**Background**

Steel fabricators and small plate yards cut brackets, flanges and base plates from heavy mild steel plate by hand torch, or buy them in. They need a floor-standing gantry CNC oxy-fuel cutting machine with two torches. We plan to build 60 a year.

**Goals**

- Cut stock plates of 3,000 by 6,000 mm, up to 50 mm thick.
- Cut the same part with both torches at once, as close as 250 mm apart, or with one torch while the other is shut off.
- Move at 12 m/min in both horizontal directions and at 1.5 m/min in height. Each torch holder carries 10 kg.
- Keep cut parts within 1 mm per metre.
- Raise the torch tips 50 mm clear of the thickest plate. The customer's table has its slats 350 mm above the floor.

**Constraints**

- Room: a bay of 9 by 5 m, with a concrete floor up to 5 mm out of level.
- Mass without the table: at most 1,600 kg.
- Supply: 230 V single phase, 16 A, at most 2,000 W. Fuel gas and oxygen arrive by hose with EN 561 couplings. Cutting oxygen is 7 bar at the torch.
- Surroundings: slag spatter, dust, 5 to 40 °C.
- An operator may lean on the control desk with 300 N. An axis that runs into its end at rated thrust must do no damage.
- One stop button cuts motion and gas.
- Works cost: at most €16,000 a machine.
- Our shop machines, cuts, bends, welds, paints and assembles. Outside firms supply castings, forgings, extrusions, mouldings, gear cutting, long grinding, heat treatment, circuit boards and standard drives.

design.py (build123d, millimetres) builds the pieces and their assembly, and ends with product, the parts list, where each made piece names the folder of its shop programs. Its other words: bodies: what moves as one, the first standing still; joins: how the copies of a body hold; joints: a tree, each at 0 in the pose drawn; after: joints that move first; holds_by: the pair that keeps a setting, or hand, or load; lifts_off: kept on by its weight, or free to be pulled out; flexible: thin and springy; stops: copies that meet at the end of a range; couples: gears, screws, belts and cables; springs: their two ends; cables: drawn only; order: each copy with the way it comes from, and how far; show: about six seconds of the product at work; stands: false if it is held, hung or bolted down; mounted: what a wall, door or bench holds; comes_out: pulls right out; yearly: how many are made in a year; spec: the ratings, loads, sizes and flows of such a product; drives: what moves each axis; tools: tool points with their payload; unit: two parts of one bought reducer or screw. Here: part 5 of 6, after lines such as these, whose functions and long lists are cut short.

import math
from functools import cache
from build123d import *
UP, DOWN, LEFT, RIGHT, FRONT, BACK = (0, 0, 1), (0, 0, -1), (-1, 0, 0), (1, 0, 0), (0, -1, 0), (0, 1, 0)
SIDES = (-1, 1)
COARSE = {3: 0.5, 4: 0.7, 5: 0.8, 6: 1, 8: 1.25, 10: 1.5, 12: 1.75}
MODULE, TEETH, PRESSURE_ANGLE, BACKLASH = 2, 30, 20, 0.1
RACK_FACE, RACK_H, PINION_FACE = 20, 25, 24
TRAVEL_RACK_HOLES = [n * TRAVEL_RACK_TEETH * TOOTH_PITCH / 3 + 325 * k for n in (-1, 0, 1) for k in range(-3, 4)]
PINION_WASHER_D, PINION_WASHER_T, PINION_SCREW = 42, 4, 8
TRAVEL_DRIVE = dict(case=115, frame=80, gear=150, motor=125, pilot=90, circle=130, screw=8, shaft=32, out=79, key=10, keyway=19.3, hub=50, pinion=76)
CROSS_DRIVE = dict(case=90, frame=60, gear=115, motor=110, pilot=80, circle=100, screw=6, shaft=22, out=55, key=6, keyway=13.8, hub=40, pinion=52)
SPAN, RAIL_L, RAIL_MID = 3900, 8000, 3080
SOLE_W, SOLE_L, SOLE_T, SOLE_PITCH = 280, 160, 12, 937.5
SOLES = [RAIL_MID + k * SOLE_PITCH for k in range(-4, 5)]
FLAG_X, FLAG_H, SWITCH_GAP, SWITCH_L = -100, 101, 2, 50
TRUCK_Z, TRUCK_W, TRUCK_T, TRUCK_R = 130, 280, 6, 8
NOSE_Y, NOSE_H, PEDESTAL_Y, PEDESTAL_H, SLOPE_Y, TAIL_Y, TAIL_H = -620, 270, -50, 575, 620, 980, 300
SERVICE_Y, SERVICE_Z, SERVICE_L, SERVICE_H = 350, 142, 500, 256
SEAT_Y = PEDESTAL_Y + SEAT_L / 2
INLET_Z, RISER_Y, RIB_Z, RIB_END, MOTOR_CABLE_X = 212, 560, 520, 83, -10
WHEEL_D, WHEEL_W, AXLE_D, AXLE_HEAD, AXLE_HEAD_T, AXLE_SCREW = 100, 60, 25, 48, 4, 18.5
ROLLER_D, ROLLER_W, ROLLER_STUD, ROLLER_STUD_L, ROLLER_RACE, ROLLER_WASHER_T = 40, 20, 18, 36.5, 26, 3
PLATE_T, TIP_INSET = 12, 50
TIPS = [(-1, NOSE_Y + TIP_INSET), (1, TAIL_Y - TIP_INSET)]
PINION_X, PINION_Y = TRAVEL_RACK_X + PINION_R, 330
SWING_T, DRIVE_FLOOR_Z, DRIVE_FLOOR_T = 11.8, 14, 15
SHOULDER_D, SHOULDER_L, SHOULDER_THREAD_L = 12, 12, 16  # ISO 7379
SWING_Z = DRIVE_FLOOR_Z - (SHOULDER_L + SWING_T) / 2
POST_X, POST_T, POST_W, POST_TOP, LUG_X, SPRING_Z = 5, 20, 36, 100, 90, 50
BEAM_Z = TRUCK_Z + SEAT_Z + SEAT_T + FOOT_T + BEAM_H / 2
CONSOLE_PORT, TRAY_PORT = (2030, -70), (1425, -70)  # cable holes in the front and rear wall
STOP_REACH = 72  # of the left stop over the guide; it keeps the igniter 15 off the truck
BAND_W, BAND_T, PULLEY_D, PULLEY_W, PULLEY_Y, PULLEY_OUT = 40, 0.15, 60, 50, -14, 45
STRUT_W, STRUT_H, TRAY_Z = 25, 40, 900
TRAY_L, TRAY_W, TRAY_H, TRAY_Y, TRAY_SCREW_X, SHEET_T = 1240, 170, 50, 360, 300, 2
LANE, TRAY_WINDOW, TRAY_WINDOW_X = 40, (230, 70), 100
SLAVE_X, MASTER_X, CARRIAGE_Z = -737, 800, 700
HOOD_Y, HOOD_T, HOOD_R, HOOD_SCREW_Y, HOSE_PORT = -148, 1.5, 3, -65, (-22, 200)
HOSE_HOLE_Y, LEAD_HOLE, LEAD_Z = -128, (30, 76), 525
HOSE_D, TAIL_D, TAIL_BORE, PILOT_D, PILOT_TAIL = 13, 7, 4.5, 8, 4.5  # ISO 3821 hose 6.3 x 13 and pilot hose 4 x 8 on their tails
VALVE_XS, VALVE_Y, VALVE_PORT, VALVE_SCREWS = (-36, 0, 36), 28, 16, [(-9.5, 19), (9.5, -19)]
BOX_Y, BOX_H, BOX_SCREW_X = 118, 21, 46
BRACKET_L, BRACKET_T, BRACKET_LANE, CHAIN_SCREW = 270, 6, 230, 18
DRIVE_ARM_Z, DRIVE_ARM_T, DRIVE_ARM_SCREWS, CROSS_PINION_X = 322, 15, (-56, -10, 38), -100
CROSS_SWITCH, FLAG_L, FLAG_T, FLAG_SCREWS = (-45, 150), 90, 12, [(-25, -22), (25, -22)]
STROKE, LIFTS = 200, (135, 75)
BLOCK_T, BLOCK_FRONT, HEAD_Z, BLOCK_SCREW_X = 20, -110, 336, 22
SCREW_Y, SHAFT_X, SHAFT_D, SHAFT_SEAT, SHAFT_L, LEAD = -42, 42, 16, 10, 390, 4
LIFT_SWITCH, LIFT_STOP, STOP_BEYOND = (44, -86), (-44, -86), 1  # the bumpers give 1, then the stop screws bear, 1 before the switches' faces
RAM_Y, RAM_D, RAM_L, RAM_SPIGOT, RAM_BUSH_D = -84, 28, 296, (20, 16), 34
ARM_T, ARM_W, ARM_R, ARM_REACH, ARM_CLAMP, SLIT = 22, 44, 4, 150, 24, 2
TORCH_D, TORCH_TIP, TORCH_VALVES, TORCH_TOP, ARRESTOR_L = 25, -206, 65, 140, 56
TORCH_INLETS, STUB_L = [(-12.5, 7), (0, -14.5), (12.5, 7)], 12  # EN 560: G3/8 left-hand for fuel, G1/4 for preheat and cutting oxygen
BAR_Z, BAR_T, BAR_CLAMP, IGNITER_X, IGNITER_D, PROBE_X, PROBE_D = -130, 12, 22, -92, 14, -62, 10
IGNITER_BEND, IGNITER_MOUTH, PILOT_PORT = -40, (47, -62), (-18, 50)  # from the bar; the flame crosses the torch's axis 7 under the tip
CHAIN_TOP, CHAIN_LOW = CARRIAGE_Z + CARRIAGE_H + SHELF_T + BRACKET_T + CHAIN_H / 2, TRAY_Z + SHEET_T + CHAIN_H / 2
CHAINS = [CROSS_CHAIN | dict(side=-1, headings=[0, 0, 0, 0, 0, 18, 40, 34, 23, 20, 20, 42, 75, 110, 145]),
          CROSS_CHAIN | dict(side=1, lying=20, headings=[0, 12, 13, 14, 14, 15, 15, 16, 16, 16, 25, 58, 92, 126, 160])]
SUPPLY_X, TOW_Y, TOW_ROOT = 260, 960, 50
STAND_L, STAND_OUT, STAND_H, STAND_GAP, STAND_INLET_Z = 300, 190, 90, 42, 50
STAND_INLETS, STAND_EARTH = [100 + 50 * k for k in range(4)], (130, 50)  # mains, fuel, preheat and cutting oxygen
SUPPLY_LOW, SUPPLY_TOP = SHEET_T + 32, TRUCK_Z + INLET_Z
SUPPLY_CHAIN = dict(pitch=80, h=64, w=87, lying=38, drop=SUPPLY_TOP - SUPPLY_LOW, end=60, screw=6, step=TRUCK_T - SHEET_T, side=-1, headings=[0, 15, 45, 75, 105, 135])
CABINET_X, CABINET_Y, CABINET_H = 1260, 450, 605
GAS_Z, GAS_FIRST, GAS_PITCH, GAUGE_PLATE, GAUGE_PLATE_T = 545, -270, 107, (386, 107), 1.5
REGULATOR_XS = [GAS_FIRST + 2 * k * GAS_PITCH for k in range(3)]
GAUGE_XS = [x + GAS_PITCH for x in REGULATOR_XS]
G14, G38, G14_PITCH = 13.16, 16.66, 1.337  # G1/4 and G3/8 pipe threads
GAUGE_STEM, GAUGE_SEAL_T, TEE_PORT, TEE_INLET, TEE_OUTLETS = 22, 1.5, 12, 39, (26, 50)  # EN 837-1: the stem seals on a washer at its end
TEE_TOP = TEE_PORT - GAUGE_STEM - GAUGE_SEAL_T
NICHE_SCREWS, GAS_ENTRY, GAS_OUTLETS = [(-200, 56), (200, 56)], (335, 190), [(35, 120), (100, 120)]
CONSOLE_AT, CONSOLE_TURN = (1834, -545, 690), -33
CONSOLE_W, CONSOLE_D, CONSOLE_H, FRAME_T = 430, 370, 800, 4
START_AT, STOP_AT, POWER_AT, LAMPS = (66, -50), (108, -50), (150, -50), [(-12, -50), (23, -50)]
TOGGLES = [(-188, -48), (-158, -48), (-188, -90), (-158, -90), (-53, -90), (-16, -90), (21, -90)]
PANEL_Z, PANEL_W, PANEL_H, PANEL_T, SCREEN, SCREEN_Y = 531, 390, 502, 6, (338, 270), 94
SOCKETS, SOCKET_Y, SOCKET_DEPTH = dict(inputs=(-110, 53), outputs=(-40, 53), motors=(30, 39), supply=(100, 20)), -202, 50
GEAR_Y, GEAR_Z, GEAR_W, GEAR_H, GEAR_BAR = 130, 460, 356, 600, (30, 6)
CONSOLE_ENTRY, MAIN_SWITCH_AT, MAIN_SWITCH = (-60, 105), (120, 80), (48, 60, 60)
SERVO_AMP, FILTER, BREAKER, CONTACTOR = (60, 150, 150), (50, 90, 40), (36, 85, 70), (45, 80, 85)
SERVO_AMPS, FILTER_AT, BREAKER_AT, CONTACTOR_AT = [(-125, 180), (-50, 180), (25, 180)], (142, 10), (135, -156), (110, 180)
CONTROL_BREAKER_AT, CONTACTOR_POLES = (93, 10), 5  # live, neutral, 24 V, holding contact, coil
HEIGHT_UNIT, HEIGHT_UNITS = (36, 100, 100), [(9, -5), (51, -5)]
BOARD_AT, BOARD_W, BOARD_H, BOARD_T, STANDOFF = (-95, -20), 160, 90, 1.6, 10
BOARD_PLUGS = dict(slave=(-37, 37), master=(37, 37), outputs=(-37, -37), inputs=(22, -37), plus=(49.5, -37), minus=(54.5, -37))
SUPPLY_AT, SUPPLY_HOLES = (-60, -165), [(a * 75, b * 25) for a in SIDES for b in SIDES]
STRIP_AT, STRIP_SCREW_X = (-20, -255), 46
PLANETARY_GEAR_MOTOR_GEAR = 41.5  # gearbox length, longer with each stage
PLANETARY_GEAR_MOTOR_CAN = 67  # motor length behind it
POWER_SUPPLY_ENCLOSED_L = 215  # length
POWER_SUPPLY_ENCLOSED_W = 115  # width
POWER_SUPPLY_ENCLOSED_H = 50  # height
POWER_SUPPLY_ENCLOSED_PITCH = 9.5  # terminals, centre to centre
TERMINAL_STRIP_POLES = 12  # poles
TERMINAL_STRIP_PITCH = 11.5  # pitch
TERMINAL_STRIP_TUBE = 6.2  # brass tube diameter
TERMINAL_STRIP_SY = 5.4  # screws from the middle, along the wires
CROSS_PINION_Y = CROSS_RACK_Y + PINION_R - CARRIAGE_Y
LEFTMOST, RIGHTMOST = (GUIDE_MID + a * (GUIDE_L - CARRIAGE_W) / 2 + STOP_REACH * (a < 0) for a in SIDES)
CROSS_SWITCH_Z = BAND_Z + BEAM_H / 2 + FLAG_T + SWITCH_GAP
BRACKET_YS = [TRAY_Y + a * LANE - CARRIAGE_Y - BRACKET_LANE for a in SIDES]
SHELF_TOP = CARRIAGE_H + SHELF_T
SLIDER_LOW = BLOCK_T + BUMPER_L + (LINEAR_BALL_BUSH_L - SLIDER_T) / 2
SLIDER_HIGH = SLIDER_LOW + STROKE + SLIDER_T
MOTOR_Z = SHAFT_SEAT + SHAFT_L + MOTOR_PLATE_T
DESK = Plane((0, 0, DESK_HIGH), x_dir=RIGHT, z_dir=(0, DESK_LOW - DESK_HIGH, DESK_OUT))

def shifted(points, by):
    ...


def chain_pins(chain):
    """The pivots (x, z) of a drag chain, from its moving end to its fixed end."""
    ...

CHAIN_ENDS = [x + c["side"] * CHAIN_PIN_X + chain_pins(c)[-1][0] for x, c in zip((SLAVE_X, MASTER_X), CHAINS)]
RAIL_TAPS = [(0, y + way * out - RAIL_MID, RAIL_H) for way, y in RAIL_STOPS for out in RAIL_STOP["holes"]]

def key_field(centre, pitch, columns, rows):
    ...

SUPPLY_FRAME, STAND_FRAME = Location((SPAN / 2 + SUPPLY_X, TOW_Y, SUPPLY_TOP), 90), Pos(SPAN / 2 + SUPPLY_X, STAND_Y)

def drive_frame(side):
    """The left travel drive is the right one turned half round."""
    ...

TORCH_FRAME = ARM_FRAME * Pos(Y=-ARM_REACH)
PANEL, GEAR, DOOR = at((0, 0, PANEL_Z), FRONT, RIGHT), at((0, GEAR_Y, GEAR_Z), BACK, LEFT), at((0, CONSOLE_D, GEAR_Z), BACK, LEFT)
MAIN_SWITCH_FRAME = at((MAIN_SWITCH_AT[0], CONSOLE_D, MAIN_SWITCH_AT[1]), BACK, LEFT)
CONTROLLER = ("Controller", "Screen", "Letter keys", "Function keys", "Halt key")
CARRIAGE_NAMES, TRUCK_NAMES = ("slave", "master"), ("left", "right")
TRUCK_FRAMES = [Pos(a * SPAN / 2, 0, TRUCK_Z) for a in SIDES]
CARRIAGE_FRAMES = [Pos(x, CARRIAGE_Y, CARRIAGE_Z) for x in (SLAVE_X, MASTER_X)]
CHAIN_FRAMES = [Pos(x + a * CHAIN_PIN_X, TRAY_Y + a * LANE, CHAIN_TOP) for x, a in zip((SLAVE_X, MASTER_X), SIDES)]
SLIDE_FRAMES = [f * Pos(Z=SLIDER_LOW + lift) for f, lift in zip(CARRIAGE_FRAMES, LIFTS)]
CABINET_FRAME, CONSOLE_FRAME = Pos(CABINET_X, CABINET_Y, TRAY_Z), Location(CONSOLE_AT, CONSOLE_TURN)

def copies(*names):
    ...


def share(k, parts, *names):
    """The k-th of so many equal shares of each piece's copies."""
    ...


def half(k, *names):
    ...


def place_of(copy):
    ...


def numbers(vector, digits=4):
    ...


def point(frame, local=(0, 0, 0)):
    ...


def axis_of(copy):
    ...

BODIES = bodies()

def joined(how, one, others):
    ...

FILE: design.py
def joins():
    found = [[flag, plate, "weld"] for k in (0, 1) for flag, plate in zip(half(k, "Travel flag"), half(k, "Sole plate")[::len(SOLES) - 1])]
    for k in (0, 1):  # MAG welds, dressed flush on the outside
        n = k + 1
        walls = half(k, "Nose skin", "Tail skin", "Beam seat", "Pedestal rib", "Tip plate", "Drive floor")
        found += joined("weld", f"Inner side-{n}", walls + half(k, "Axle boss")) + joined("weld", f"Outer side-{n}", walls)
        found += [[tip, skin, "weld"] for tip, skin in zip(half(k, "Tip plate"), half(k, "Nose skin", "Tail skin"))]  # above and below, before the outer side goes on
        found += [[f"{a}-{n}", f"{b}-{n}", "weld"] for a, b in (("Jack lug", "Tail skin"), ("Nose skin", "Beam seat"), ("Nose skin", "Pedestal rib"), ("Tail skin", "Beam seat"), ("Spring lug", "Drive floor"), ("Spring post", "Swing plate"), ("Pulley fork", "Fork base"))]
        found += joined("weld", f"Console side-{n}", copies("Console hood", "Console floor", "Console frame", "Gear bar", "Desk bar"))
        found += joined("press", f"Band pulley-{n}", half(k, "Pulley bearing outer"))
        found += joined("press", f"Lifter foot-{n}", half(k, "Ram bush"))
        found += joined("press", f"Lead screw-{n}", half(k, "Foot bearing inner")) + [[bumper, shaft, "press"] for bumper, shaft in zip(half(k, "Lift bumper"), 2 * half(k, "Guide shaft"))]
        found += [[f"{a}-{n}", f"{b}-{n}", "clamp"] for a, b in (("Torch arm", "Ram"), ("Torch arm", "Torch barrel"), ("Igniter bar", "Torch barrel"))]
    found += [join for k in range(4) for join in joined("press", f"Wheel-{k + 1}", share(k, 4, "Wheel bearing outer"))]
    found += joined("weld", "Beam-1", copies("Diaphragm", "Beam cap", "Beam foot", "Guide seat", "Rack ledge"))
    found += [[arm, flange, "weld"] for arm, flange in zip(copies("Tray arm", "Cabinet arm"), copies("Arm flange"))]
    found += joined("weld", "Nose skin-2", copies("Console arm")) + joined("weld", "Tail skin-2", copies("Tow arm")) + joined("weld", "Cabinet shell-1", copies("Cabinet floor", "Cabinet roof"))
    return found + joined("weld", "Console frame-1", copies("Console hood", "Console floor")) + joined("press", "Cabinet shell-1", copies("Cabinet nut"))


def per_mm(radius):
    """Degrees that a wheel turns for each millimetre it rolls."""
    return math.degrees(1 / radius)


# Order of assembly


def put(own, way=None, travel=60):
    return [{"put": own, "from": list(way), "travel": travel} if way else {"put": own}]


def each(own, way, travel=60):
    return [step for copy in own for step in put([copy], way, travel)]


def led(own, *path):
    return [{"put": own, "path": [list(move) for move in path]}]


def driven(own, travel=30):
    """Screws and nuts, each along its own axis."""
    ways = {}
    for copy in own:
        ways.setdefault(tuple(axis_of(copy)), []).append(copy)
    return [step for way, alike in ways.items() for step in put(alike, way, travel)]


def group(name, *steps):
    return [{"group": name, "steps": sum(steps, [])}]


def fitted(name, way, travel, *steps):
    """A group that is built aside and then put on."""
    return group(name, *steps) + put(["@" + name], way, travel)


def stop_steps(kind, way, *others):
    steps = put(copies(f"{kind} stop", *others), way, 120) + driven(copies(f"{kind} stop screw"))
    for pair in zip(copies(f"{kind} buffer"), copies(f"{kind} buffer stud")):
        steps += put(list(pair), axis_of(pair[0]), 30)
    return steps


def track_steps():
    steps = put(copies("Sole plate", "Supply trough", "Inlet stand")) + put(copies("Travel flag"), UP) + driven(copies("Levelling screw"))
    steps += driven(copies("Mains inlet", "Fuel inlet", "Oxygen inlet", "Inlet nut"), 40) + each(copies("Stand earth lug", "Stand earth washer", "Stand earth screw"), UP)
    for k, side in enumerate(SIDES):
        steps += fitted(f"{TRUCK_NAMES[k]} rail", UP, 150, put(half(k, "Floor rail")), put(half(k, "Travel rack"), (side, 0, 0)), driven(half(k, "Travel rack screw"), 60))
    clips = copies("Rail clip")
    return steps + put(clips[::2], LEFT, 15) + put(clips[1::2], RIGHT, 15) + driven(copies("Clip screw"), 100) + stop_steps("Rail", UP)


def truck_steps(k):
    name, side = TRUCK_NAMES[k], SIDES[k]
    out, inward = (side, 0, 0), (-side, 0, 0)
    steps = put(half(k, "Inner side")) + each(half(k, "Axle boss", "Tip plate", "Drive floor", "Spring lug", "Beam seat", "Pedestal rib", "Nose skin", "Tail skin", "Outer side"), out, 300)
    steps += put(half(k, "Jack lug"), UP) + (put(copies("Console arm"), FRONT, 600) + put(["Tow arm-1"], BACK) if side > 0 else [])
    if side > 0:
        steps += put(copies("Eccentric bush", "Plain bush"), DOWN)
        for r in range(4):
            steps += put(share(r, 4, "Roller inner", "Roller outer"), DOWN)
        for part in ("Roller washer", "Roller nut"):
            for n, (way, _) in enumerate(TIPS):
                steps += led(copies(part)[n::2], (0, 0, 30), (0, -way * 70, 0), (0, 0, -150))
    steps += put(half(k, "Travel switch"), DOWN)
    for nut, (way, _) in zip(half(k, "Travel switch nut"), TIPS):
        steps += led([nut], (0, 0, 30), (0, -way * 58, 0), (0, 0, -150))
    steps += put(half(k, "Scraper"), DOWN) + driven(half(k, "Scraper screw"), 15)
    for w in (2 * k, 2 * k + 1):
        rings = [share(b, 8, "Wheel bearing inner", "Wheel bearing outer") for b in (2 * w, 2 * w + 1)]
        steps += fitted(f"wheel set {w + 1}", DOWN, 120, put(share(w, 4, "Wheel")), put(rings[0], inward), put(share(w, 4, "Middle sleeve"), out), put(rings[1], out))
    steps += put(half(k, "Inner sleeve", "Outer sleeve"), DOWN, 80) + put(half(k, "Axle"), out, 300) + driven(half(k, "Axle screw"))
    steps += fitted(f"{name} drive unit", DOWN, 300, put(half(k, "Swing plate")), put(half(k, "Spring post"), UP), put(half(k, "Travel reducer", "Travel motor", "Travel shaft"), UP, 110),
                    driven(half(k, "Travel reducer screw")), each([*half(k, "Travel pinion"), f"Pinion washer-{k + 1}", *half(k, "Travel pinion screw")], DOWN))
    steps += driven(half(k, "Shoulder screw")) + led(half(k, "Mesh spring"), (0, 0, 60), (side * 160, 0, 0)) + driven(half(k, "Release screw"), 130)
    steps += fitted(f"{name} back stop", out, 130, put(half(k, "Back stop screw")), put(half(k, "Back stop nut"), inward, 100))
    steps += led(half(k, "Release nut"), (-side * 15, 0, 0), (0, 0, 70), (side * 200, 0, 0))
    for part in ("lug", "washer", "screw"):  # these too come in through the service opening
        steps += led(half(k, f"Bonding {part}") + [f"Earth {part}-1"] * k, (0, 0, 90), (side * 300, 0, 0))
    for parts in (("Cable clip", "Cable clip liner"), ("Cable clip screw",)):
        steps += led(half(k, *parts), (0, 100, 0), (0, 0, SERVICE_Z - RIB_Z), (side * 250, 0, 0))
    steps += driven(half(k, "Nose plate", "Service cover")) + driven(half(k, "Nose screw", "Service screw"))
    rear, top = copies("Tail grommet" if side > 0 else "Blanking plug")
    steps += put([rear], BACK) + put([top], UP)
    return fitted(f"{name} truck", UP, 200, steps)


def beam_steps():
    weldment = put(["Beam-1"])
    for k, side in enumerate(SIDES):
        weldment += each(half(k, "Diaphragm", "Beam cap"), (side, 0, 0), 320)
    weldment += put(copies("Beam foot"), DOWN) + put(copies("Guide seat"), FRONT) + put(copies("Rack ledge"), BACK, 80)
    steps = fitted("beam weldment", UP, 100, weldment, put(copies("Beam grommet")[2:], DOWN)) + driven(copies("Beam bolt")) + driven(copies("Jack screw"), 50)
    steps += put(copies("Guide rail"), FRONT) + driven(copies("Guide screw"), 40) + put(copies("Cross rack"), UP) + driven(copies("Cross rack screw"), 50)
    for k, arm in enumerate(copies("Tray arm", "Cabinet arm")):
        steps += fitted(f"bracket {k + 1}", BACK, 60, put([f"Arm flange-{k + 1}"]), put([arm], BACK))
    steps += put(copies("Cross flag"), UP) + driven(copies("Flange screw", "Flag screw")) + put(["Beam grommet-1"], FRONT, 20) + put(["Beam grommet-2"], BACK, 20)
    for k in (3, 2, 1, 0):  # the blocks run onto the rails from the left
        pair = share(k, 4, "Guide block")
        steps += led(pair, (LEFTMOST - STOP_REACH - 110 - place_of(pair[0]).position.X, 0, 0), (0, -100, 0))
    steps += stop_steps("Beam", FRONT, "Long stop")
    for k, side in enumerate(SIDES):
        out, rings = (side, 0, 0), [share(b, 4, "Pulley bearing inner", "Pulley bearing outer") for b in (2 * k, 2 * k + 1)]
        pulley = fitted(f"{TRUCK_NAMES[k]} pulley set", BACK, 150, put(half(k, "Band pulley")), put(rings[0], DOWN), put(half(k, "Pulley sleeve"), UP), put(rings[1], UP))
        steps += fitted(f"{TRUCK_NAMES[k]} take-up", out, 60, put(half(k, "Fork base")), put(half(k, "Pulley fork"), out), pulley,
                        put(half(k, "Pulley spacer"), BACK, 120), put(half(k, "Pulley pin"), UP, 120), driven(half(k, "Tension screw"), 80))
    return steps + driven(copies("Fork screw"))


def lifter_steps(k):
    name, bumpers, switches, nuts = CARRIAGE_NAMES[k], half(k, "Lift bumper"), half(k, "Lift switch"), half(k, "Lift switch nut")
    stops = [fitted(f"lift stop {n + 1}", way, 60, put([f"Lift stop-{n + 1}"]), put([f"Lift stop nut-{n + 1}"], other)) for n, way, other in ((2 * k, UP, DOWN), (2 * k + 1, DOWN, UP))]
    slider = fitted(f"{name} slider", UP, 520, put(half(k, "Slider")), put(half(k, "Ball bush"), UP, 80), put(share(2 * k, 4, "Bush circlip"), DOWN), put(share(2 * k + 1, 4, "Bush circlip"), UP),
                    put(half(k, "Ram"), DOWN), driven(half(k, "Ram screw"), 60), put(half(k, "Lead screw", "Lead nut"), UP, 260), driven(half(k, "Lead nut screw")),
                    put(half(k, "Foot bearing inner", "Foot bearing outer"), DOWN))
    head = fitted(f"{name} lifter head", UP, 120, put(half(k, "Lifter head")), put(switches[1:], DOWN), put(nuts[1:], DOWN), stops[1])
    motor = fitted(f"{name} lift motor", UP, 60, put(half(k, "Motor plate")), put(half(k, "Lift gearbox", "Lift motor", "Lift motor shaft"), UP), driven(half(k, "Lift motor screw")))
    return fitted(f"{name} lifter", FRONT, 150, put(half(k, "Lifter foot")), put(half(k, "Ram bush"), UP),
                  put(switches[:1], UP), put(nuts[:1], UP), stops[0], put(half(k, "Guide shaft"), UP), driven(half(k, "Shaft foot screw")), put(bumpers[:2], UP, 400), slider,
                  put(bumpers[2:], UP, 100), head, put(half(k, "Head bearing inner", "Head bearing outer"), UP), each(half(k, "Bearing nut", "Bearing retainer"), UP),
                  driven(half(k, "Retainer screw")), put(half(k, "Coupling"), UP), motor, driven(half(k, "Shaft top screw", "Coupling screw")))


def carriage_steps(k):
    steps = fitted(f"{CARRIAGE_NAMES[k]} plate", FRONT, 80, put(half(k, "Carriage plate")), each(half(k, "Band pad", "Band jaw"), BACK), driven(half(k, "Jaw screw"))) + driven(half(k, "Block screw"))
    switch = each(half(k, "Cross switch", "Cross switch nut"), UP)
    if k:
        steps += fitted("cross drive", UP, 320, put(["Drive arm-1"]), switch, put(copies("Cross reducer", "Cross motor", "Cross shaft"), UP, 90),
                        driven(copies("Cross reducer screw")), each(["Cross pinion-1", "Pinion washer-3", "Cross pinion screw-1"], DOWN)) + driven(copies("Drive arm screw"))
        steps += put(["Pinion guard-1"], BACK) + driven(copies("Guard screw"))
    else:
        steps += fitted("slave switch", UP, 320, put(["Switch arm-1"]), switch) + driven(copies("Switch arm screw"))
    steps += lifter_steps(k) + driven(half(k, "Lifter screw")) + put(half(k, "Lifter hood"), FRONT, 150) + driven(half(k, "Hood screw"))
    steps += each(half(k, "Shelf", "Valve plate", "Junction box", "Chain bracket"), UP) + driven(half(k, "Shelf screw", "Box screw", "Bracket screw"))
    steps += put(half(k, "Hood grommet"), FRONT) + put(half(k, "Hose grommet", "Lead grommet"), UP)
    for v in range(3 * k, 3 * k + 3):
        steps += put(share(v, 6, "Gas valve", "Valve coil"), UP)
    return steps + driven(half(k, "Valve screw"), 90) + fitted(
        f"{CARRIAGE_NAMES[k]} torch", DOWN, 40, put(half(k, "Torch arm")), put(half(k, "Torch barrel", "Torch nozzle", "Torch head"), UP, 220), driven(half(k, "Fuel arrestor", "Arrestor")),
        put(half(k, "Igniter bar"), DOWN, 100), put(half(k, "Height probe"), DOWN, 100), put(half(k, "Igniter"), DOWN, 100), put(half(k, "Igniter elbow"), LEFT),
        driven(half(k, "Bar screw", "Bar set screw"), 40)) + driven(half(k, "Arm screw"), 50)


def chain_steps():
    steps = each(copies("Chain tray"), BACK, 200) + put(["Tray edging-1"], UP, 20) + driven(copies("Tray screw"), 60)
    steps += [{"put": copies(f"{name} chain", f"{name} chain run", f"{name} chain pivots"), "in_place": "threaded"} for name in ("Slave", "Master")]
    steps += [{"put": copies("Supply chain", "Supply chain run"), "in_place": "threaded"}]
    return steps + driven(copies("Chain screw", "Anchor screw", "Supply chain screw")) + driven(copies("Anchor nut"))


def cabinet_steps():
    steps = put(["Cabinet shell-1"]) + driven(copies("Cabinet nut")) + put(["Cabinet floor-1"], DOWN) + put(["Cabinet roof-1"], UP) + put(["Niche-1"], BACK, 260) + driven(copies("Niche screw")) + put(["Gauge plate-1"], FRONT)
    for k in range(3):
        kind, n = ("Oxygen", k) if k else ("Fuel", 1)
        steps += put(share(k, 3, "Regulator", "Regulator knob"), BACK, 300) + driven(share(k, 3, "Regulator nut"), 60)
        steps += put([f"{kind} gauge{part}-{n}" for part in ("", " dial", " pointer")], FRONT)
    steps += sum((put(copies(part), BACK, 260) for part in ("Gauge nut", "Gauge seal", "Gauge tee")), []) + put(copies("Cabinet grommet"), DOWN)
    return fitted("gas cabinet", UP, 60, steps) + driven(copies("Cabinet bolt")) + put(["Cabinet back-1"], BACK) + driven(copies("Cabinet screw"))


def console_steps():
    def way(local):
        return numbers((Location((0, 0, 0), CONSOLE_TURN) * Pos(*local)).position, 6)

    back, above, below = way(BACK), way(DESK.z_dir), way(-DESK.z_dir)
    earths = [copies(f"Earth {part}") for part in ("lug", "washer", "screw")]
    case = put(["Console side-1"]) + each(copies("Gear bar", "Desk bar", "Console floor", "Console frame", "Console hood") + ["Console side-2"], way(RIGHT), 450)
    for own in earths:
        case += led(own[-1:], (0, 0, 40), way((0, -450, 0)))
    desk = group("desk", put(["Console desk-1"]), put(copies("Toggle"), below, 30), put(copies("Lamp"), above), driven(copies("Panel nut")),
                 put(copies("Stop button body", "Stop button head"), above), put(copies("Start button barrel", "Start button cap"), above), put(copies("Power switch head", "Power switch handle"), above),
                 put(copies("Stop button nut", "Start button nut", "Power switch nut"), below, 30), put(copies("Stop button contacts", "Start button contacts", "Power switch contacts"), below, 30))
    gear = fitted("electrics", back, 260, put(["Gear plate-1"]), put(copies("Power supply", "Power supply flap"), back), driven(copies("Supply washer")), driven(copies("Supply screw", "Standoff")),
                  put(copies("Terminal strip", "Terminal tubes", "Terminal screws"), back), put(["Relay board-1"], back), driven(copies("Board screw", "Strip screw")), *[driven(own[1:-1]) for own in earths],
                  put(copies("Mains filter", "Filter terminals"), back), put(copies("Servo drive", "Height controller", "Breaker", "Control breaker", "Contactor"), back), driven(copies("Unit screw")))
    screws = [step for k in (0, 1) for step in led(half(k, "Controller screw"), way((0, 80, 0)), way((-SIDES[k] * 40, 0, -30)), way((0, 350, 0)))]
    console = fitted("console", UP, 60, case, put(["Console grommet-1"], back), put(["Main switch-1"], way(FRONT), 480), put(copies("Main switch plate", "Main switch handle"), back),
                     put(copies(*CONTROLLER), way(FRONT), 180), screws, gear, driven(copies("Gear screw")),
                     fitted("fan cover", back, 60, put(["Console back-1"]), put(["Fan-1"], way(FRONT)), put(copies("Filter mat"), back), put(copies("Air filter"), back), driven(copies("Fan screw")), driven(copies("Filter nut"))),
                     driven(copies("Back washer")), driven(copies("Back screw")))
    return console + led(copies("Console bolt"), (0, 0, 40), way((0, -520, 0))) + desk + led(["@desk"], (0, 0, -30), way((0, -160, 0))) + driven(copies("Desk washer")) + driven(copies("Desk screw"))


def order():
    band = [{"put": ["Band-1"], "in_place": "threaded"}] + [step for k in (0, 1) for step in put(half(k, "Clamp knob", "Clamp stud"), FRONT, 160)]
    return track_steps() + truck_steps(0) + truck_steps(1) + beam_steps() + carriage_steps(1) + carriage_steps(0) + band + chain_steps() + cabinet_steps() + console_steps()


# Cables and hoses

BEND, HOSE_BEND = 3.6, 3.1  # diameters
FEED_D, POWER_D, SIGNAL_D, LEAD_D, ON_TAIL = 9, 8, 6, 3, 10
MAINS_D, CORE_D = 3.6, 2.5  # cores of 2.5 and 1 mm2
SHEATH, SCREENED, LIVE, NEUTRAL, EARTH, PLUS = "black rubber", "grey plastic", "brown plastic", "blue plastic", "green plastic", "red plastic"
GASES = ("red rubber", "blue rubber", "blue rubber")  # fuel, preheat oxygen, cutting oxygen
PLATE, FILTER_POLES = CONSOLE_FRAME * GEAR, (FILTER[0], FILTER[1] + 20, FILTER[2])
SIGNAL_LAYER, POWER_LAYER, UNDER_PLATE = 70, 180, -GEAR_H / 2 - 35  # where wires cross the gear plate, and pass below it


def leg(*points, frame=Location(), body="gantry"):
    return [(body, (frame * Pos(*p)).position) for p in points]


def run(d, finish, corners):
    """A cable along straight legs, with its corners rounded."""
    ways = [(b[1] - a[1]).normalized() for a, b in zip(corners, corners[1:])]
    through = [(*corners[0], ways[0])]
    for (body, corner), before, after in zip(corners[1:], ways, ways[1:]):
        angle = math.radians(before.get_angle(after)) / 2
        if angle > 0.01:
            reach = max((HOSE_BEND if d == HOSE_D else BEND) * d * math.tan(angle), d)
            apex = corner + (after - before).normalized() * reach * math.tan(angle / 2)
            through += [(body, corner - before * reach, before), *[(body, apex, (before + after).normalized())] * (angle > 0.4), (body, corner + after * reach, after)]
    return {"d": d, "finish": finish, "through": [[body, numbers(p, 2), numbers(way)] for body, p, way in [*through, (*corners[-1], ways[-1])]]}


def terminal(x, y, height, way, layer, stub=20):
    """Out of a terminal on the gear plate and up to a layer of wiring."""
    out = (x + way[0] * stub, y + way[1] * stub)
    return leg((x, y, height), (*out, height), (*out, layer), frame=PLATE)


def pole(size, centre, poles, k, end, layer, stub=20):
    return terminal(centre[0] + (k + 0.5) * size[0] / poles - size[0] / 2, centre[1] + end * size[1] / 2, 0.6 * size[2], (0, end), layer, stub)


def strip_pole(k, end, layer):
    return terminal(STRIP_AT[0] + (k - 5.5) * TERMINAL_STRIP_PITCH, STRIP_AT[1] + end * 4, 1.2 + TERMINAL_STRIP_TUBE / 2, (0, end), layer, 22)


def supply_pole(k, layer):
    return terminal(SUPPLY_AT[0] + POWER_SUPPLY_ENCLOSED_L / 2 - 5, SUPPLY_AT[1] + 3 - POWER_SUPPLY_ENCLOSED_W / 2 + (k + 0.5) * POWER_SUPPLY_ENCLOSED_PITCH, POWER_SUPPLY_ENCLOSED_H - 11.5, (1, 0), layer, 18 + 3 * k)


def board_plug(name, layer):
    x, y = shifted([BOARD_PLUGS[name]], BOARD_AT)[0]
    edge = math.copysign(1, BOARD_PLUGS[name][1])
    return terminal(x, y + 4 * edge, STANDOFF + BOARD_T + 4.5, (0, edge), layer, 32)


def under(x, layer):
    """From a layer of wiring round the gear plate's lower edge to its front."""
    return leg((x, UNDER_PLATE, layer), (x, UNDER_PLATE, SOCKET_DEPTH - GEAR_Y), frame=PLATE)


def socket(name, x=0):
    """Up into a socket of the controller."""
    return leg((SOCKETS[name][0] + x, -PANEL_H / 2 - 70, -SOCKET_DEPTH), (SOCKETS[name][0] + x, SOCKET_Y, -SOCKET_DEPTH), frame=CONSOLE_FRAME * PANEL)


def desk_pole(centre, x, y, depth):
    return leg(*[(centre[0] + x, centre[1] + y, -z) for z in (depth, depth + 22)], frame=CONSOLE_FRAME * DESK.location)


def earth_pole(lug, height):
    """Out of an earth lug's barrel and up."""
    return leg((0, -18, 2.5), (0, -38, 2.5), (0, -38, height), frame=place_of(lug), body=next(name for name, own in BODIES.items() if lug in own))


def contactor_pole(k, end, layer, stub=20):
    return pole(CONTACTOR, CONTACTOR_AT, CONTACTOR_POLES, k, end, layer, stub)


def height_pole(k, n, end, layer):
    return pole(HEIGHT_UNIT, HEIGHT_UNITS[k], 4, n, end, layer, 25)


def main_switch(*points):
    return leg(*points, frame=CONSOLE_FRAME * MAIN_SWITCH_FRAME)


def mains_wiring():
    cores, top = [], MAIN_SWITCH[1] / 2
    for k, core in enumerate((LIVE, NEUTRAL, EARTH)):
        cores.append((core, main_switch((12 * k - 12, top - 6, -40), (12 * k - 12, top + 25, -40)), strip_pole(9 + k, -1, 80)))
    for k, core in enumerate((LIVE, NEUTRAL)):
        layer = 100 + 5 * k
        cores += [(core, strip_pole(9 + k, 1, layer), pole(BREAKER, BREAKER_AT, 2, k, -1, layer)),
                  (core, pole(BREAKER, BREAKER_AT, 2, k, 1, SIGNAL_LAYER), pole(FILTER_POLES, FILTER_AT, 2, k, -1, SIGNAL_LAYER)),
                  (core, pole(FILTER_POLES, FILTER_AT, 2, k, 1, layer), contactor_pole(k, -1, layer)),
                  (core, pole(FILTER_POLES, FILTER_AT, 2, k, 1, layer, 26), supply_pole(k, layer))]
        cores += [(core, contactor_pole(k, 1, layer + 30, 60 + 7 * n), pole(SERVO_AMP, amp, 3, 1 - k, 1, layer + 30, 25 + 7 * n)) for n, amp in enumerate(SERVO_AMPS)]
    cores += [(EARTH, earth_pole(f"Earth lug-{n}", 68), end) for n, end in enumerate((strip_pole(11, 1, 68), supply_pole(2, 68), earth_pole("Earth lug-9", 60)), 2)]
    cores += [(EARTH, earth_pole(f"Earth lug-{n}", 0.6 * SERVO_AMP[2]), pole(SERVO_AMP, amp, 3, 2, 1, 0)[:2]) for n, amp in enumerate(SERVO_AMPS, 6)]
    # the torches' 24 V rail is wired as heavily
    cores += [(PLUS, supply_pole(8, 80), pole(BREAKER, CONTROL_BREAKER_AT, 2, 1, -1, 80)),
              (PLUS, pole(BREAKER, CONTROL_BREAKER_AT, 2, 1, 1, 90), contactor_pole(2, -1, 90)),
              (PLUS, contactor_pole(2, 1, 122), strip_pole(4, 1, 122)),
              (NEUTRAL, supply_pole(5, 74), strip_pole(5, 1, 74))]
    for n, core in enumerate((PLUS, NEUTRAL)):
        cores.append((core, strip_pole(4 + n, 1, 88), board_plug(("plus", "minus")[n], 88)))
        cores += [(core, strip_pole(4 + n, -1, 88), height_pole(k, n, -1, 88)) for k in (0, 1)]
    return [run(MAINS_D, core, a + b[::-1]) for core, a, b in cores]


def control_wiring():
    wires, layer = [], POWER_LAYER - 15
    for k, amp in enumerate(SERVO_AMPS):
        x = 10 * k - 10
        wires.append(run(5, SCREENED, pole(SERVO_AMP, amp, 3, 2, -1, layer, 25) + leg((amp[0] + 20, -200, layer), frame=PLATE) + under(x - SOCKETS["motors"][0], layer) + socket("motors", -x)))
    wires += [run(5, SCREENED, height_pole(k, 3, -1, 110) + under(18 - 8 * k - SOCKETS["outputs"][0], 110) + socket("outputs", 8 * k - 18)) for k in (0, 1)]
    fan = [leg((54, y, CONSOLE_D - GEAR_Y - 25), (54, y, 200), frame=PLATE) for y in (-44, -40)]
    wires += [run(CORE_D, core, a + b[::-1]) for core, a, b in (
        (PLUS, supply_pole(7, 80), pole(BREAKER, CONTROL_BREAKER_AT, 2, 0, -1, 80)),
        (PLUS, pole(BREAKER, CONTROL_BREAKER_AT, 2, 0, 1, 115), strip_pole(0, 1, 115)),
        (NEUTRAL, supply_pole(4, 62), strip_pole(1, 1, 62)),
        (NEUTRAL, strip_pole(1, -1, 30) + under(-100, 30), socket("supply", 4)[::-1]),
        (PLUS, strip_pole(0, -1, 36) + under(-POWER_AT[0], 36), desk_pole(POWER_AT, 0, -15, 43)),
        (PLUS, strip_pole(2, -1, 48) + under(5 - POWER_AT[0], 48), desk_pole(POWER_AT, 0, 15, 43)),
        (PLUS, strip_pole(2, -1, 24) + under(-94, 24), socket("supply", -4)[::-1]),
        (PLUS, strip_pole(2, -1, 42) + under(5 - STOP_AT[0], 42), desk_pole(STOP_AT, -5, -14, 46)),
        (PLUS, desk_pole(STOP_AT, -5, 14, 46), desk_pole(START_AT, -10, 14, 50)),
        (PLUS, contactor_pole(3, -1, 115) + under(-50, 115), desk_pole(START_AT, -10, 14, 50)),
        (PLUS, contactor_pole(4, 1, 125) + under(-45, 125), desk_pole(START_AT, -10, -14, 50)),
        (PLUS, contactor_pole(3, 1, 80), contactor_pole(4, 1, 80, 42)),
        (NEUTRAL, contactor_pole(4, -1, 120), supply_pole(3, 120)),
        *[(PLUS, desk_pole(STOP_AT, 5, 14 * b, 46), socket("inputs", 15 + b)[::-1]) for b in SIDES],
        (PLUS, strip_pole(0, 1, 200), fan[0]),
        (NEUTRAL, supply_pole(4, 200), fan[1]))]
    wires += [run(SIGNAL_D, SCREENED, board_plug(name, SIGNAL_LAYER + 8 * k) + under(-SOCKETS[name][0] - 20, SIGNAL_LAYER + 8 * k) + socket(name, 20)) for k, name in enumerate(("inputs", "outputs"))]
    wires += [run(LEAD_D, SCREENED, desk_pole(p, 0, 0, 26) + socket("inputs", 3 * k - 24)) for k, p in enumerate(TOGGLES)]
    return wires + [run(LEAD_D, SCREENED, desk_pole(p, 0, 0, 28) + socket("outputs", 6 * k)) for k, p in enumerate(LAMPS)]


def trunk(column, row, layer):
    """One of the sixteen places in the bundle from the console into the beam; it ends where it turns along the beam."""
    u, v = 9 * column - 13.5, 9 * row - 13.5
    x, z = CONSOLE_PORT[0] + u, BEAM_Z + CONSOLE_PORT[1] + v
    return leg((CONSOLE_ENTRY[0] + u, GEAR_Y + layer, CONSOLE_ENTRY[1] + v), frame=CONSOLE_FRAME) + leg((x, -132 - 0.3 * u, z), (x, SEAT_Y + u, z)), z


def to_truck(k, column, row, dx, dy, layer=POWER_LAYER):
    """Along the beam to the hole in its foot."""
    way, z = trunk(column, row, layer)
    return way + leg((SIDES[k] * SPAN / 2 + dx, SEAT_Y + dy, z))


def drive_output(k, n):
    """The power (0) or encoder (1) cable of a servo drive, down to the foot of the gear plate."""
    return pole(SERVO_AMP, SERVO_AMPS[k], 3, n, -1, POWER_LAYER, 32) + leg((SERVO_AMPS[k][0] + 20 * n - 20, -180, POWER_LAYER), frame=PLATE)


def truck_wiring():
    wires, top = [], SWING_Z + SWING_T + TRAVEL_DRIVE["gear"] + TRAVEL_DRIVE["motor"]
    for k, side in enumerate(SIDES):
        for n, (d, finish) in enumerate(((POWER_D, SHEATH), (SIGNAL_D, SCREENED))):
            dx, dy, high, z, out = MOTOR_CABLE_X, 10 * n - 10, 380 + 10 * n, top - 44 + 30 * n, 115 - 15 * n
            plug = leg((PINION_X, out, high), (PINION_X, out, z), frame=TRUCK_FRAMES[k] * drive_frame(side))
            plug += leg((PINION_X, TRAVEL_DRIVE["frame"] / 2 + 16, z), frame=TRUCK_FRAMES[k] * drive_frame(side), body=f"{TRUCK_NAMES[k]} drive")
            wires.append(run(d, finish, drive_output(k, n) + to_truck(k, 1 + n, 3 - 3 * k, dx, dy) + leg((dx, SEAT_Y + dy, high), frame=TRUCK_FRAMES[k]) + plug))
        wires.append(run(MAINS_D, EARTH, earth_pole(f"Bonding lug-{2 * k + 2}", 135) + earth_pole(f"Bonding lug-{2 * k + 1}", 64)[::-1]))
        for n, (_, y) in enumerate(TIPS):
            dy = 20 * n - 12
            switch = leg((12, SEAT_Y + dy, 200), (FLAG_X - 18, SEAT_Y + dy, 200), (FLAG_X - 18, y, 200), (FLAG_X, y, 100), (FLAG_X, y, SOLE_T + FLAG_H + SWITCH_GAP + SWITCH_L - TRUCK_Z), frame=TRUCK_FRAMES[k])
            wires.append(run(4, SCREENED, socket("inputs", 8 * k + 4 * n - 2)[::-1] + to_truck(k, 3 * n, 3 - 3 * k, 12, dy, SOCKET_DEPTH - GEAR_Y) + switch))
    earth = to_truck(1, 3, 1, 2, 18, 68) + leg((2, SEAT_Y + 18, 250), frame=TRUCK_FRAMES[1])
    return wires + [run(MAINS_D, EARTH, earth_pole("Earth lug-5", 68) + earth + earth_pole("Earth lug-1", 80)[::-1])]


def in_chain(chain, aside, layer):
    """A way through a drag chain, from where it lies up to its moving end; the layer counts toward the inside of the bend."""
    side = chain["side"]
    pins = [Vector(u, aside, v) for u, v in [(-side, 0), *chain_pins(chain)]]
    links = [(b - a).normalized() for a, b in zip(pins, pins[1:])]
    return [p + (a + b).normalized().cross(Vector(0, -side, 0)) * layer for p, a, b in zip(pins[1:-chain["lying"]], links, links[1:])][::-1]


def supply_line(n, dx, dz):
    """From the n-th inlet on the stand through the supply chain, and round over the tow arm into the truck's tail."""
    lane, y, turn = 27 - 18 * n, STAND_INLETS[n], TAIL_Y + 145 - 20 * n
    start = STAND_OUT - (30 - ON_TAIL if n else 14)
    way = leg((start, y, STAND_INLET_Z), (lane, y, STAND_INLET_Z), (lane, -STAND_GAP - 20, SUPPLY_LOW), (lane, -STAND_GAP - 80, SUPPLY_LOW), frame=STAND_FRAME, body="track")
    return way + leg(*in_chain(SUPPLY_CHAIN, -lane, 0), frame=SUPPLY_FRAME) + leg((SUPPLY_X + lane, turn, INLET_Z), (dx, turn, INLET_Z + dz), frame=TRUCK_FRAMES[1])

def supply_lines():
    half_pitch, truck = HOSE_D / 2 + 1, TRUCK_FRAMES[1]
    rise = leg((-half_pitch, RISER_Y - 40, INLET_Z - half_pitch), (-half_pitch, RISER_Y - 40, 470), (-half_pitch, SEAT_Y + 13, 470), frame=truck)
    mains = supply_line(0, -half_pitch, -half_pitch) + rise + to_truck(1, 2, 1, -half_pitch, 13, 120)[::-1] + main_switch((0, 0, -120), (0, 0, -FRAME_T - MAIN_SWITCH[2] + 6))
    earth = leg((STAND_OUT - 45, STAND_INLETS[0] - 7, STAND_INLET_Z), (STAND_OUT - 14, STAND_INLETS[0] - 7, STAND_INLET_Z), frame=STAND_FRAME, body="track")
    lines = [run(FEED_D, SHEATH, mains), run(MAINS_D, EARTH, earth_pole("Stand earth lug-1", STAND_INLET_Z - TRUCK_T) + earth)]
    for n, (x, finish, (a, b)) in enumerate(zip(REGULATOR_XS, GASES, ((-1, 1), (1, 1), (1, -1)))):
        dx, dy, y = a * half_pitch, b * half_pitch, SHEET_T + 48
        (u, v), back, level = (GAS_ENTRY[0] + dx, GAS_ENTRY[1] + dy), GAS_ENTRY[1] + 25 - 18 * n, PEDESTAL_H + 85 + dx
        riser = leg((dx, RISER_Y + dy, INLET_Z + dy), (dx, RISER_Y + dy, level), frame=truck)
        cabinet = leg((u, v, TRUCK_Z + level - TRAY_Z), (u, v, 60), (u, back, GAS_Z), (x - 82, back, GAS_Z), (x - 82, y, GAS_Z), (x - 38 + ON_TAIL, y, GAS_Z), frame=CABINET_FRAME)
        lines += [run(HOSE_D, finish, supply_line(n + 1, dx, dy) + riser + cabinet),
                  run(HOSE_D, finish, leg((x + 38 - ON_TAIL, y, GAS_Z), (x + GAS_PITCH - 25 + ON_TAIL, y, GAS_Z), frame=CABINET_FRAME))]
    return lines


HOSE_LAYER, CABLE_LAYER = -5.5, 6  # in the cross chains


def through_chain(k, x, y, z, aside, layer):
    """Up into the tray at (x, y), along it and through a drag chain; the master's lines run over the slave's hoses, and turn round into their own lane."""
    hose, lane, low = layer == HOSE_LAYER, TRAY_Y + SIDES[k] * LANE + aside, CHAIN_LOW + layer
    level = CHAIN_LOW + 21 if not hose else low + (HOSE_D + 1.5) * k
    way, entry = [(x, y, z), (x, y, level)], CHAIN_ENDS[k] + SIDES[k] * 40
    if k:
        way += [(5 - aside, y - 9 * hose, level), (5 - aside, lane + 13 * hose, low), (entry, lane, low)]
    elif not hose:
        way += [(-40, y, level), (entry + 60, lane, low)]
    return leg(*way) + leg(*in_chain(CHAINS[k], aside, layer), frame=CHAIN_FRAMES[k], body=CARRIAGE_NAMES[k])


def to_carriage(k, column, row, place, aside):
    """From the console along the beam and out through its back, to a place among the cables in the tray."""
    way, z = trunk(column, row, POWER_LAYER)
    x = TRAY_PORT[0] + 9 * column - 13.5
    return way + leg((x, way[-1][1].Y, z)) + through_chain(k, x, TRAY_Y - LANE - 26 + 9 * place, z, aside, CABLE_LAYER)


def carriage_wiring(k):
    def here(*points):
        return leg(*points, frame=CARRIAGE_FRAMES[k], body=CARRIAGE_NAMES[k])

    def torch(*points):
        return leg(*points, frame=SLIDE_FRAMES[k] * TORCH_FRAME, body=f"torch {k + 1}")

    def lead(column, row, z=None):
        """From the junction box down through the shelf, and on into the hood unless it ends at a height."""
        x, y, high = LEAD_HOLE[0] + 4.5 * column, LEAD_HOLE[1] - 4.5 * row, SHELF_TOP + 14 + 4.5 * row
        way = here((x, BOX_Y - 20, high), (x, y, high))
        return way + (here((x, y, z)) if z else here((x, y, LEAD_Z + 4.5 * row), (x, -PLATE_T - 3, LEAD_Z + 4.5 * row)))

    side, lane, top, torch_y, wires = SIDES[k], BRACKET_YS[k] + BRACKET_LANE, CHAIN_TOP - CARRIAGE_Z, RAM_Y - ARM_REACH, []
    for n, (d, start) in enumerate(((SIGNAL_D, height_pole(k, 1, 1, 150)), (POWER_D, board_plug(CARRIAGE_NAMES[k], 140)))):  # lift cable and multicore
        aside, x, z = 12 * n - 18, -side * (12 * n + 2), top - CABLE_LAYER
        foot = (PLATE.inverse() * Pos(start[-1][1])).position
        way = start + leg((foot.X, -200, foot.Z), frame=PLATE) + to_carriage(k, 1 - n if k else n, 2 - k, 5 - n if k else n, aside)
        wires.append(run(d, SCREENED, way + here((x, lane + aside, z), (x, BOX_Y + 100, z), (x, BOX_Y + 45, SHELF_TOP + 12), (x, BOX_Y + 20, SHELF_TOP + 12))))
    brush, (sx, sy), gap = MOTOR_Z + PLANETARY_GEAR_MOTOR_GEAR + PLANETARY_GEAR_MOTOR_CAN + 4.5, LIFT_SWITCH, BLOCK_FRONT - 8
    wires += [run(CORE_D, core, lead(a, 0) + here((LEAD_HOLE[0] + 4.5 * a, y, brush), (1.8, y, brush))) for core, a, y in ((PLUS, -1, SCREW_Y + 13.8), (NEUTRAL, 0, SCREW_Y - 13.8))]
    wires += [run(LEAD_D, SCREENED, lead(1, 0) + here((sx, sy, LEAD_Z), (sx, sy, SLIDER_HIGH + SWITCH_GAP + SWITCH_L))),
              run(LEAD_D, SCREENED, lead(1, 1) + here((sx + 8, gap, LEAD_Z), (sx + 8, gap, -16), (sx, sy, -16), (sx, sy, SLIDER_LOW - SWITCH_GAP - SWITCH_L)))]
    for a, x, end, finish in ((-1, IGNITER_X, 80, "#e0a020 rubber"), (0, PROBE_X, 60, "#e8731a rubber")):  # these hang in loops beside the torch
        u, arch = -54 + 5 * a, 10 + LIFTS[k] / 2
        loop = here((u, gap, LEAD_Z + 10), (u, gap, -20), (u, HOOD_Y - 20, -20), (u, HOOD_Y - 20, arch), (x, torch_y, arch))
        wires.append(run(LEAD_D, finish, lead(a, 1) + loop + torch((x, 0, BAR_Z + end))))
    for n, (valve, (u, v)) in enumerate(zip(VALVE_XS, TORCH_INLETS)):
        (x, y), aside, z = shifted([GAS_OUTLETS[k]], (14 * n - 14, 0))[0], side * (15 - 15 * n), SHELF_TOP + PLATE_T + VALVE_PORT
        tee, turn, high = TEE_OUTLETS[k] - TEE_TOP - GAUGE_PLATE_T * (n > 0), -side * (aside + 24), top - HOSE_LAYER
        cabinet = leg((GAUGE_XS[n], tee, GAS_Z - 25 + ON_TAIL), (GAUGE_XS[n], tee, GAS_Z - 70), (x, tee, 350), (x, y, 220), (x, y, -70), frame=CABINET_FRAME)
        chain = through_chain(k, CABINET_X + x, TRAY_Y - LANE + (-11 - aside if k else aside), TRAY_Z - 70, aside, HOSE_LAYER)
        wires.append(run(HOSE_D, SHEATH, cabinet + chain + here((turn, lane + aside, high), (turn, 290, high), (valve, 160, z), (valve, VALVE_Y + 39 - ON_TAIL, z))))
        plug = SHELF_TOP + PLATE_T + 48
        wires.append(run(LEAD_D, SHEATH, here((valve - 10, BOX_Y - 12, SHELF_TOP + BOX_H), (valve - 10, BOX_Y - 12, plug), (valve, VALVE_Y + 45, plug), (valve, VALVE_Y + 24, plug))))
        across, down, level, bow = HOSE_PORT[0] + 14 * n - 14, HOSE_HOLE_Y - 1.5, HOSE_PORT[1] - 6, 2 * HOSE_BEND * HOSE_D + 1
        hood = here((valve, VALVE_Y - 39 + ON_TAIL, z), *[(a, down, b) for a, b in ((valve, z), (valve, 500), (across, 300), (across, level))])
        loop = here((across, down - bow, level), (across, down - bow, level + bow), *[(1.2 * u, down - 2 * bow, level + h) for h in (bow, 20)])  # this arch pays out as the torch sinks
        wires.append(run(HOSE_D, SHEATH, hood + loop + torch((u, v, TORCH_TOP + ARRESTOR_L + 20), (u, v, TORCH_TOP + ARRESTOR_L - ON_TAIL))))
    x, y, z = IGNITER_X + PILOT_PORT[0], TORCH_INLETS[0][1], TORCH_TOP - 18
    wires.append(run(PILOT_D, GASES[0], torch((-40 + ON_TAIL, y, z), (-70, y, z), (x, y + 4, 10), (x, 0, BAR_Z + PILOT_PORT[1] + 30), (x, 0, BAR_Z + PILOT_PORT[1] - ON_TAIL))))
    wires.append(run(LEAD_D, SCREENED, lead(0, -1, 440) + here((*CROSS_SWITCH, 440), (*CROSS_SWITCH, CROSS_SWITCH_Z + SWITCH_L))))
    if k:
        end, y = DRIVE_ARM_Z + DRIVE_ARM_T + CROSS_DRIVE["gear"] + CROSS_DRIVE["motor"], CROSS_PINION_Y + CROSS_DRIVE["frame"] / 2 + 16
        for n, (d, finish) in enumerate(((POWER_D, SHEATH), (SIGNAL_D, SCREENED))):
            aside, z = 18 - 12 * n, end - 44 + 30 * n
            plug = here((CROSS_PINION_X, lane + aside, top - CABLE_LAYER), (CROSS_PINION_X, y + 25, z), (CROSS_PINION_X, y, z))
            wires.append(run(d, finish, drive_output(2, n) + to_carriage(k, 2 + n, 2, 2 + n, aside) + plug))
    return wires


def cables():
    return mains_wiring() + control_wiring() + truck_wiring() + supply_lines() + carriage_wiring(0) + carriage_wiring(1)


# Pieces

STEEL, SHEET = "mild steel S235", "steel DC01"
ORANGE, SLATE, BLACK, PALE, GREY = "#f67c0a paint", "#2a3040 paint", "#17191f paint", "#dedbe4 paint", "dark grey paint"
TRAVEL_SERVO = "AC servo motor 230 V 750 W, 2.4 N m, 3000 rpm, with encoder and planetary reducer 45:1, frame 115, 6 kN radial"
CROSS_SERVO = "AC servo motor 230 V 400 W, 1.27 N m, 3000 rpm, with encoder and planetary reducer 45:1, frame 90, 3 kN radial"
LEAD_SCREW = "rolled lead screw Tr16 x 4 with bronze flange nut, ends machined"
GUIDE = "low linear guide size 25, 33 high, rail 3540 long, short ball blocks"
LIMIT_SWITCH = "inductive limit switch M12, 24 V, normally closed, 4 mm on any metal"
LOCK_WASHER, P_CLIP = "serrated lock washer for M4, DIN 6798 A", "P-clip 18 mm, band 12 wide, long legs, rubber-lined steel, M5"
TORCH, GAS_VALVE, REGULATOR = "machine cutting torch, 25 mm barrel, three hoses", "2/2 gas solenoid valve, normally closed, 24 V 6 W", "gas regulator with hose tails"
FUEL_GAUGE, OXYGEN_GAUGE = "fuel gas manometer 63 mm, 0.25 MPa", "oxygen manometer 80 mm, 2.5 MPa"
SLAVE_CHAIN, MASTER_CHAIN = (f"drag chain 25 x 54, {len(chain_pins(c)) - 1} links, with end brackets" for c in CHAINS)
LONG_CHAIN = f"drag chain 45 x 75, {len(chain_pins(SUPPLY_CHAIN)) - 1} links, with end brackets"
TRACK_ROLLER, ISOLATOR = "stud track roller NUKR 40, 13 kN", "main switch, 2 poles and earth terminal, 250 V 25 A, lockable, for a 22 hole"
FILTER_GRILLE, SUPPLY_UNIT = "filter grille with mat G4, for a 120 fan", "enclosed power supply 24 V 500 W, 21 A, 215 x 115 x 50"
RAIL_BUFFER, BEAM_BUFFER = "rubber end stop 40 x 30, M8 stud", "rubber end stop 25 x 20, M6 stud"
CNC = "CNC cutting controller, three axes, 17 inch screen and keyboard, 24 V 80 W"
STRIP_POLES = [(x, y, 6.35) for x, y in key_field((0, 0), (TERMINAL_STRIP_PITCH, 2 * TERMINAL_STRIP_SY), TERMINAL_STRIP_POLES, 2)]


def made(folder, material, finish):
    return {"folder": folder, "material": material, "finish": finish}


def bought(name, material, finish, grams, threads=None):
    return {"bought": name, "material": material, "finish": finish, "grams": grams} | ({"threads": threads} if threads else {})


def male(d, pitch, start, end):
    return [thread(True, d, pitch, (0, 0, start), (0, 0, end - start))]


def thread(outside, d, pitch, start, along):
    return {"male": outside, "d": d, "pitch": pitch, "from": numbers(Vector(*start)), "to": numbers(Vector(*start) + Vector(*along))}


def female(d, mouths, depth, pitch=None):
    return [thread(False, d, pitch or COARSE[d], p, (0, 0, depth)) for p in mouths]


def screw_joint(name, carrier, screw, pitch, turns):
    return {"name": name, "type": "screw", "on": carrier, "moves": name, "at": point(place_of(screw)), "axis": axis_of(screw), "pitch": pitch, "range": [0, 360 * turns]}


def goto(seconds, travel, cross, steady=False):
    """Both torches move to a point of the plate; wheels, guide rollers and pulleys idle along."""
    idlers = {f"{name} {k + 1}": way * SIDES[k // 2] * travel * per_mm(d / 2) for name, way, d in (("wheel", -1, WHEEL_D), ("guide roller", 1, ROLLER_D)) for k in range(4)}
    return {"move": {"travel": travel, "cross": cross, "right pulley": cross * per_mm(PULLEY_D / 2), **idlers}, "seconds": seconds, "steady": steady}


def lift(seconds, height):
    return {"move": {f"lift {k + 1}": height - now for k, now in enumerate(LIFTS)}, "seconds": seconds}


product = {
    "name": "Gantry CNC plate cutting machine with two torch carriages",
    "yearly": 60,
    "pieces": {
        "Sole plate": made("sole_plate", STEEL, GREY),
        "Levelling screw": {"bought": "ISO4026 M12x20"},
        "Floor rail": bought("light rail 24 kg/m, 8 m, head and rack seats planed, drilled to order", "steel C45", "steel", 192000, female(10, RAIL_TAPS, -18)),
        "Rail clip": made("rail_clip", STEEL, "blackened steel"),
        "Clip screw": {"bought": "ISO4762 M10x35"},
        "Travel rack": bought("rack module 2, 20 x 25, set of three lengths of 2 m, teeth induction-hardened, tapped M8", "steel C45", "steel", 21900, female(8, [(x, 0, MODULE - RACK_H) for x in TRAVEL_RACK_HOLES], 15)),
        "Travel rack screw": {"bought": "ISO4762 M8x20"},
        "Travel flag": made("travel_flag", STEEL, GREY),
        "Rail stop": made("rail_stop", STEEL, GREY),
        "Rail stop screw": {"bought": "ISO4762 M10x25"},
        "Rail buffer": bought(RAIL_BUFFER, "rubber", "black rubber", 42),
        "Rail buffer stud": bought(RAIL_BUFFER, "zinc steel", "zinc steel", 28, male(8, 1.25, 0, -23)),
        "Supply trough": made("supply_trough", "galvanised steel DX51D", "zinc steel"),
        "Inlet stand": made("inlet_stand", STEEL, GREY),
        "Supply chain run": bought(LONG_CHAIN, "PA6-GF30", "black plastic", 5000),
        "Supply chain": bought(LONG_CHAIN, "PA6-GF30", "black plastic", 800),
        "Supply chain screw": {"bought": "ISO7380 M6x10"},
        "Mains inlet": bought("mains inlet connector M20, 3 poles, 250 V 16 A, keyed", "PA6", "black plastic", 25, male(20, 1.5, 0, -14)),
        "Fuel inlet": bought("bulkhead quick coupling for fuel gas, EN 561, G1/4, with hose tail", "brass", "brass", 50, male(G14, G14_PITCH, 0, -12)),
        "Oxygen inlet": bought("bulkhead quick coupling for oxygen, EN 561, G1/4, with hose tail", "brass", "brass", 50, male(G14, G14_PITCH, 0, -12)),
        "Inlet nut": bought("bulkhead lock nut G1/4", "brass", "brass", 9, female(G14, [(0, 0)], 6, G14_PITCH)),
        "Stand earth lug": bought("earth ring lug M4 for 2.5 mm2", "copper", "tin", 2),
        "Stand earth washer": bought(LOCK_WASHER, "spring steel", "zinc steel", 0.2),
        "Stand earth screw": {"bought": "ISO4762 M4x6"},
        "Inner side": made("inner_side", STEEL, ORANGE),
        "Outer side": made("outer_side", STEEL, ORANGE),
        "Nose skin": made("nose_skin", STEEL, ORANGE),
        "Tail skin": made("tail_skin", STEEL, ORANGE),
        "Beam seat": made("beam_seat", STEEL, ORANGE),
        "Pedestal rib": made("pedestal_rib", STEEL, ORANGE),
        "Cable clip": bought(P_CLIP, "zinc steel", "zinc steel", 7.3),
        "Cable clip liner": bought(P_CLIP, "rubber", "black rubber", 1.9),
        "Cable clip screw": {"bought": "ISO4762 M5x10"},
        "Jack lug": made("jack_lug", STEEL, ORANGE),
        "Jack screw": {"bought": "ISO4762 M10x35"},
        "Tip plate": made("tip_plate", STEEL, ORANGE),
        "Scraper": made("scraper", "brass C260", "brass"),
        "Scraper screw": {"bought": "ISO4762 M5x12"},
        "Axle boss": made("axle_boss", STEEL, ORANGE),
        "Inner sleeve": made("inner_sleeve", STEEL, "blackened steel"),
        "Middle sleeve": made("middle_sleeve", STEEL, "blackened steel"),
        "Outer sleeve": made("outer_sleeve", STEEL, "blackened steel"),
        "Wheel": made("wheel", "alloy steel 42CrMo4", "steel"),
        "Wheel bearing inner": {"bought": "BEARING 6205"},
        "Wheel bearing outer": {"bought": "BEARING 6205"},
        "Axle": made("axle", "steel C45", "blackened steel"),
        "Axle screw": {"bought": "ISO7380 M5x10"},
        "Drive floor": made("drive_floor", STEEL, ORANGE),
        "Spring lug": made("spring_lug", STEEL, ORANGE),
        "Swing plate": made("swing_plate", STEEL, "blackened steel"),
        "Spring post": made("spring_post", STEEL, "blackened steel") | {"threads": [thread(False, 10, 1.5, (0, 0, SPRING_Z - SWING_Z - SWING_T), (POST_T, 0, 0))]},
        "Shoulder screw": bought("shoulder screw 12 x 12, M10, ISO 7379, 12.9", "alloy steel 12.9", "blackened steel", 33, male(10, 1.5, -SHOULDER_L, -SHOULDER_L - SHOULDER_THREAD_L)),
        "Mesh spring": made("mesh_spring", "spring steel", "blackened steel"),
        "Release screw": {"bought": "ISO4017 M10x110"},
        "Release nut": {"bought": "ISO4032 M10"},
        "Back stop screw": {"bought": "ISO4017 M10x90"},
        "Back stop nut": {"bought": "ISO4032 M10"},
        "Bonding lug": bought("earth ring lug M4 for 2.5 mm2", "copper", "tin", 2),
        "Bonding washer": bought(LOCK_WASHER, "spring steel", "zinc steel", 0.2),
        "Bonding screw": {"bought": "ISO4762 M4x6"},
        "Travel reducer": bought(TRAVEL_SERVO, "steel", "aluminium", 7500),
        "Travel motor": bought(TRAVEL_SERVO, "aluminium", "black paint", 2900),
        "Travel shaft": bought(TRAVEL_SERVO, "alloy steel 42CrMo4", "steel", 750, female(PINION_SCREW, [(0, 0, -TRAVEL_DRIVE["out"])], 19)),
        "Travel reducer screw": {"bought": "ISO4762 M8x20"},
        "Travel pinion": made("travel_pinion", "alloy steel 42CrMo4", "steel"),
        "Pinion washer": made("pinion_washer", STEEL, "blackened steel"),
        "Travel pinion screw": {"bought": "ISO4762 M8x20"},
        "Nose plate": made("nose_plate", SHEET, "#f2cf1d paint"),
        "Nose screw": {"bought": "ISO7380 M5x8"},
        "Service cover": made("service_cover", SHEET, ORANGE),
        "Service screw": {"bought": "ISO7380 M5x8"},
        "Blanking plug": bought("blind grommet for a 50 hole in 6 plate", "rubber", "black rubber", 10),
        "Tail grommet": bought("rubber grommet for a 50 hole in 6 plate", "rubber", "black rubber", 5),
        "Tow arm": made("tow_arm", STEEL, ORANGE),
        "Eccentric bush": made("eccentric_bush", "free-cutting steel 11SMnPb30", "zinc steel"),
        "Plain bush": made("plain_bush", "free-cutting steel 11SMnPb30", "zinc steel"),
        "Roller inner": bought(TRACK_ROLLER, "bearing steel", "ground steel", 150, male(ROLLER_STUD, 1.5, ROLLER_STUD_L - 19, ROLLER_STUD_L)),
        "Roller outer": bought(TRACK_ROLLER, "bearing steel", "ground steel", 100),
        "Roller washer": bought("washer 19 x 34 x 3, ISO 7089", "zinc steel", "zinc steel", 15),
        "Roller nut": bought("thin nut M18 x 1.5, ISO 8675", "zinc steel", "zinc steel", 27, female(ROLLER_STUD, [(0, 0)], 9, 1.5)),
        "Travel switch": bought(LIMIT_SWITCH, "brass", "nickel", 28, male(12, 1, 1, 46)),
        "Travel switch nut": {"bought": "ISO4035 M12x1"},
        "Console arm": made("console_arm", STEEL, ORANGE),
        "Earth lug": bought("earth ring lug M4 for 2.5 mm2", "copper", "tin", 2),
        "Earth washer": bought(LOCK_WASHER, "spring steel", "zinc steel", 0.2),
        "Earth screw": {"bought": "ISO4762 M4x6"},
        "Beam": made("beam", STEEL, ORANGE),
        "Diaphragm": made("diaphragm", STEEL, ORANGE),
        "Beam cap": made("beam_cap", STEEL, ORANGE),
        "Fork base": made("fork_base", STEEL, ORANGE),
        "Beam foot": made("beam_foot", STEEL, ORANGE),
        "Beam bolt": {"bought": "ISO4762 M12x25"},
        "Guide seat": made("guide_seat", STEEL, "ground steel"),
        "Guide rail": bought(GUIDE, "bearing steel", "ground steel", 9500),
        "Guide screw": {"bought": "ISO4762 M6x20", "finish": "blackened steel"},
        "Beam stop": made("beam_stop", STEEL, ORANGE),
        "Long stop": made("long_stop", STEEL, "zinc steel"),
        "Beam stop screw": {"bought": "ISO4762 M8x25"},
        "Beam buffer": bought(BEAM_BUFFER, "rubber", "black rubber", 10),
        "Beam buffer stud": bought(BEAM_BUFFER, "zinc steel", "zinc steel", 12, male(6, 1, 0, -18)),
        "Rack ledge": made("rack_ledge", STEEL, ORANGE),
        "Cross rack": bought("rack module 2, 20 x 25, set of two lengths of 1.6 m, teeth induction-hardened, drilled", "steel C45", "steel", 11400),
        "Cross rack screw": {"bought": "ISO4762 M6x30"},
        "Cross flag": made("cross_flag", STEEL, "zinc steel"),
        "Flag screw": {"bought": "ISO10642 M5x20"},
        "Beam grommet": bought("rubber grommet for a 50 hole in 8 plate", "rubber", "black rubber", 5),
        "Pulley fork": made("pulley_fork", STEEL, ORANGE),
        "Fork screw": {"bought": "ISO4762 M6x16"},
        "Pulley pin": made("pulley_pin", "free-cutting steel 11SMnPb30", "zinc steel"),
        "Band pulley": made("band_pulley", "free-cutting steel 11SMnPb30", "zinc steel"),
        "Pulley bearing inner": {"bought": "BEARING 6001"},
        "Pulley bearing outer": {"bought": "BEARING 6001"},
        "Pulley spacer": made("pulley_spacer", "free-cutting steel 11SMnPb30", "zinc steel"),
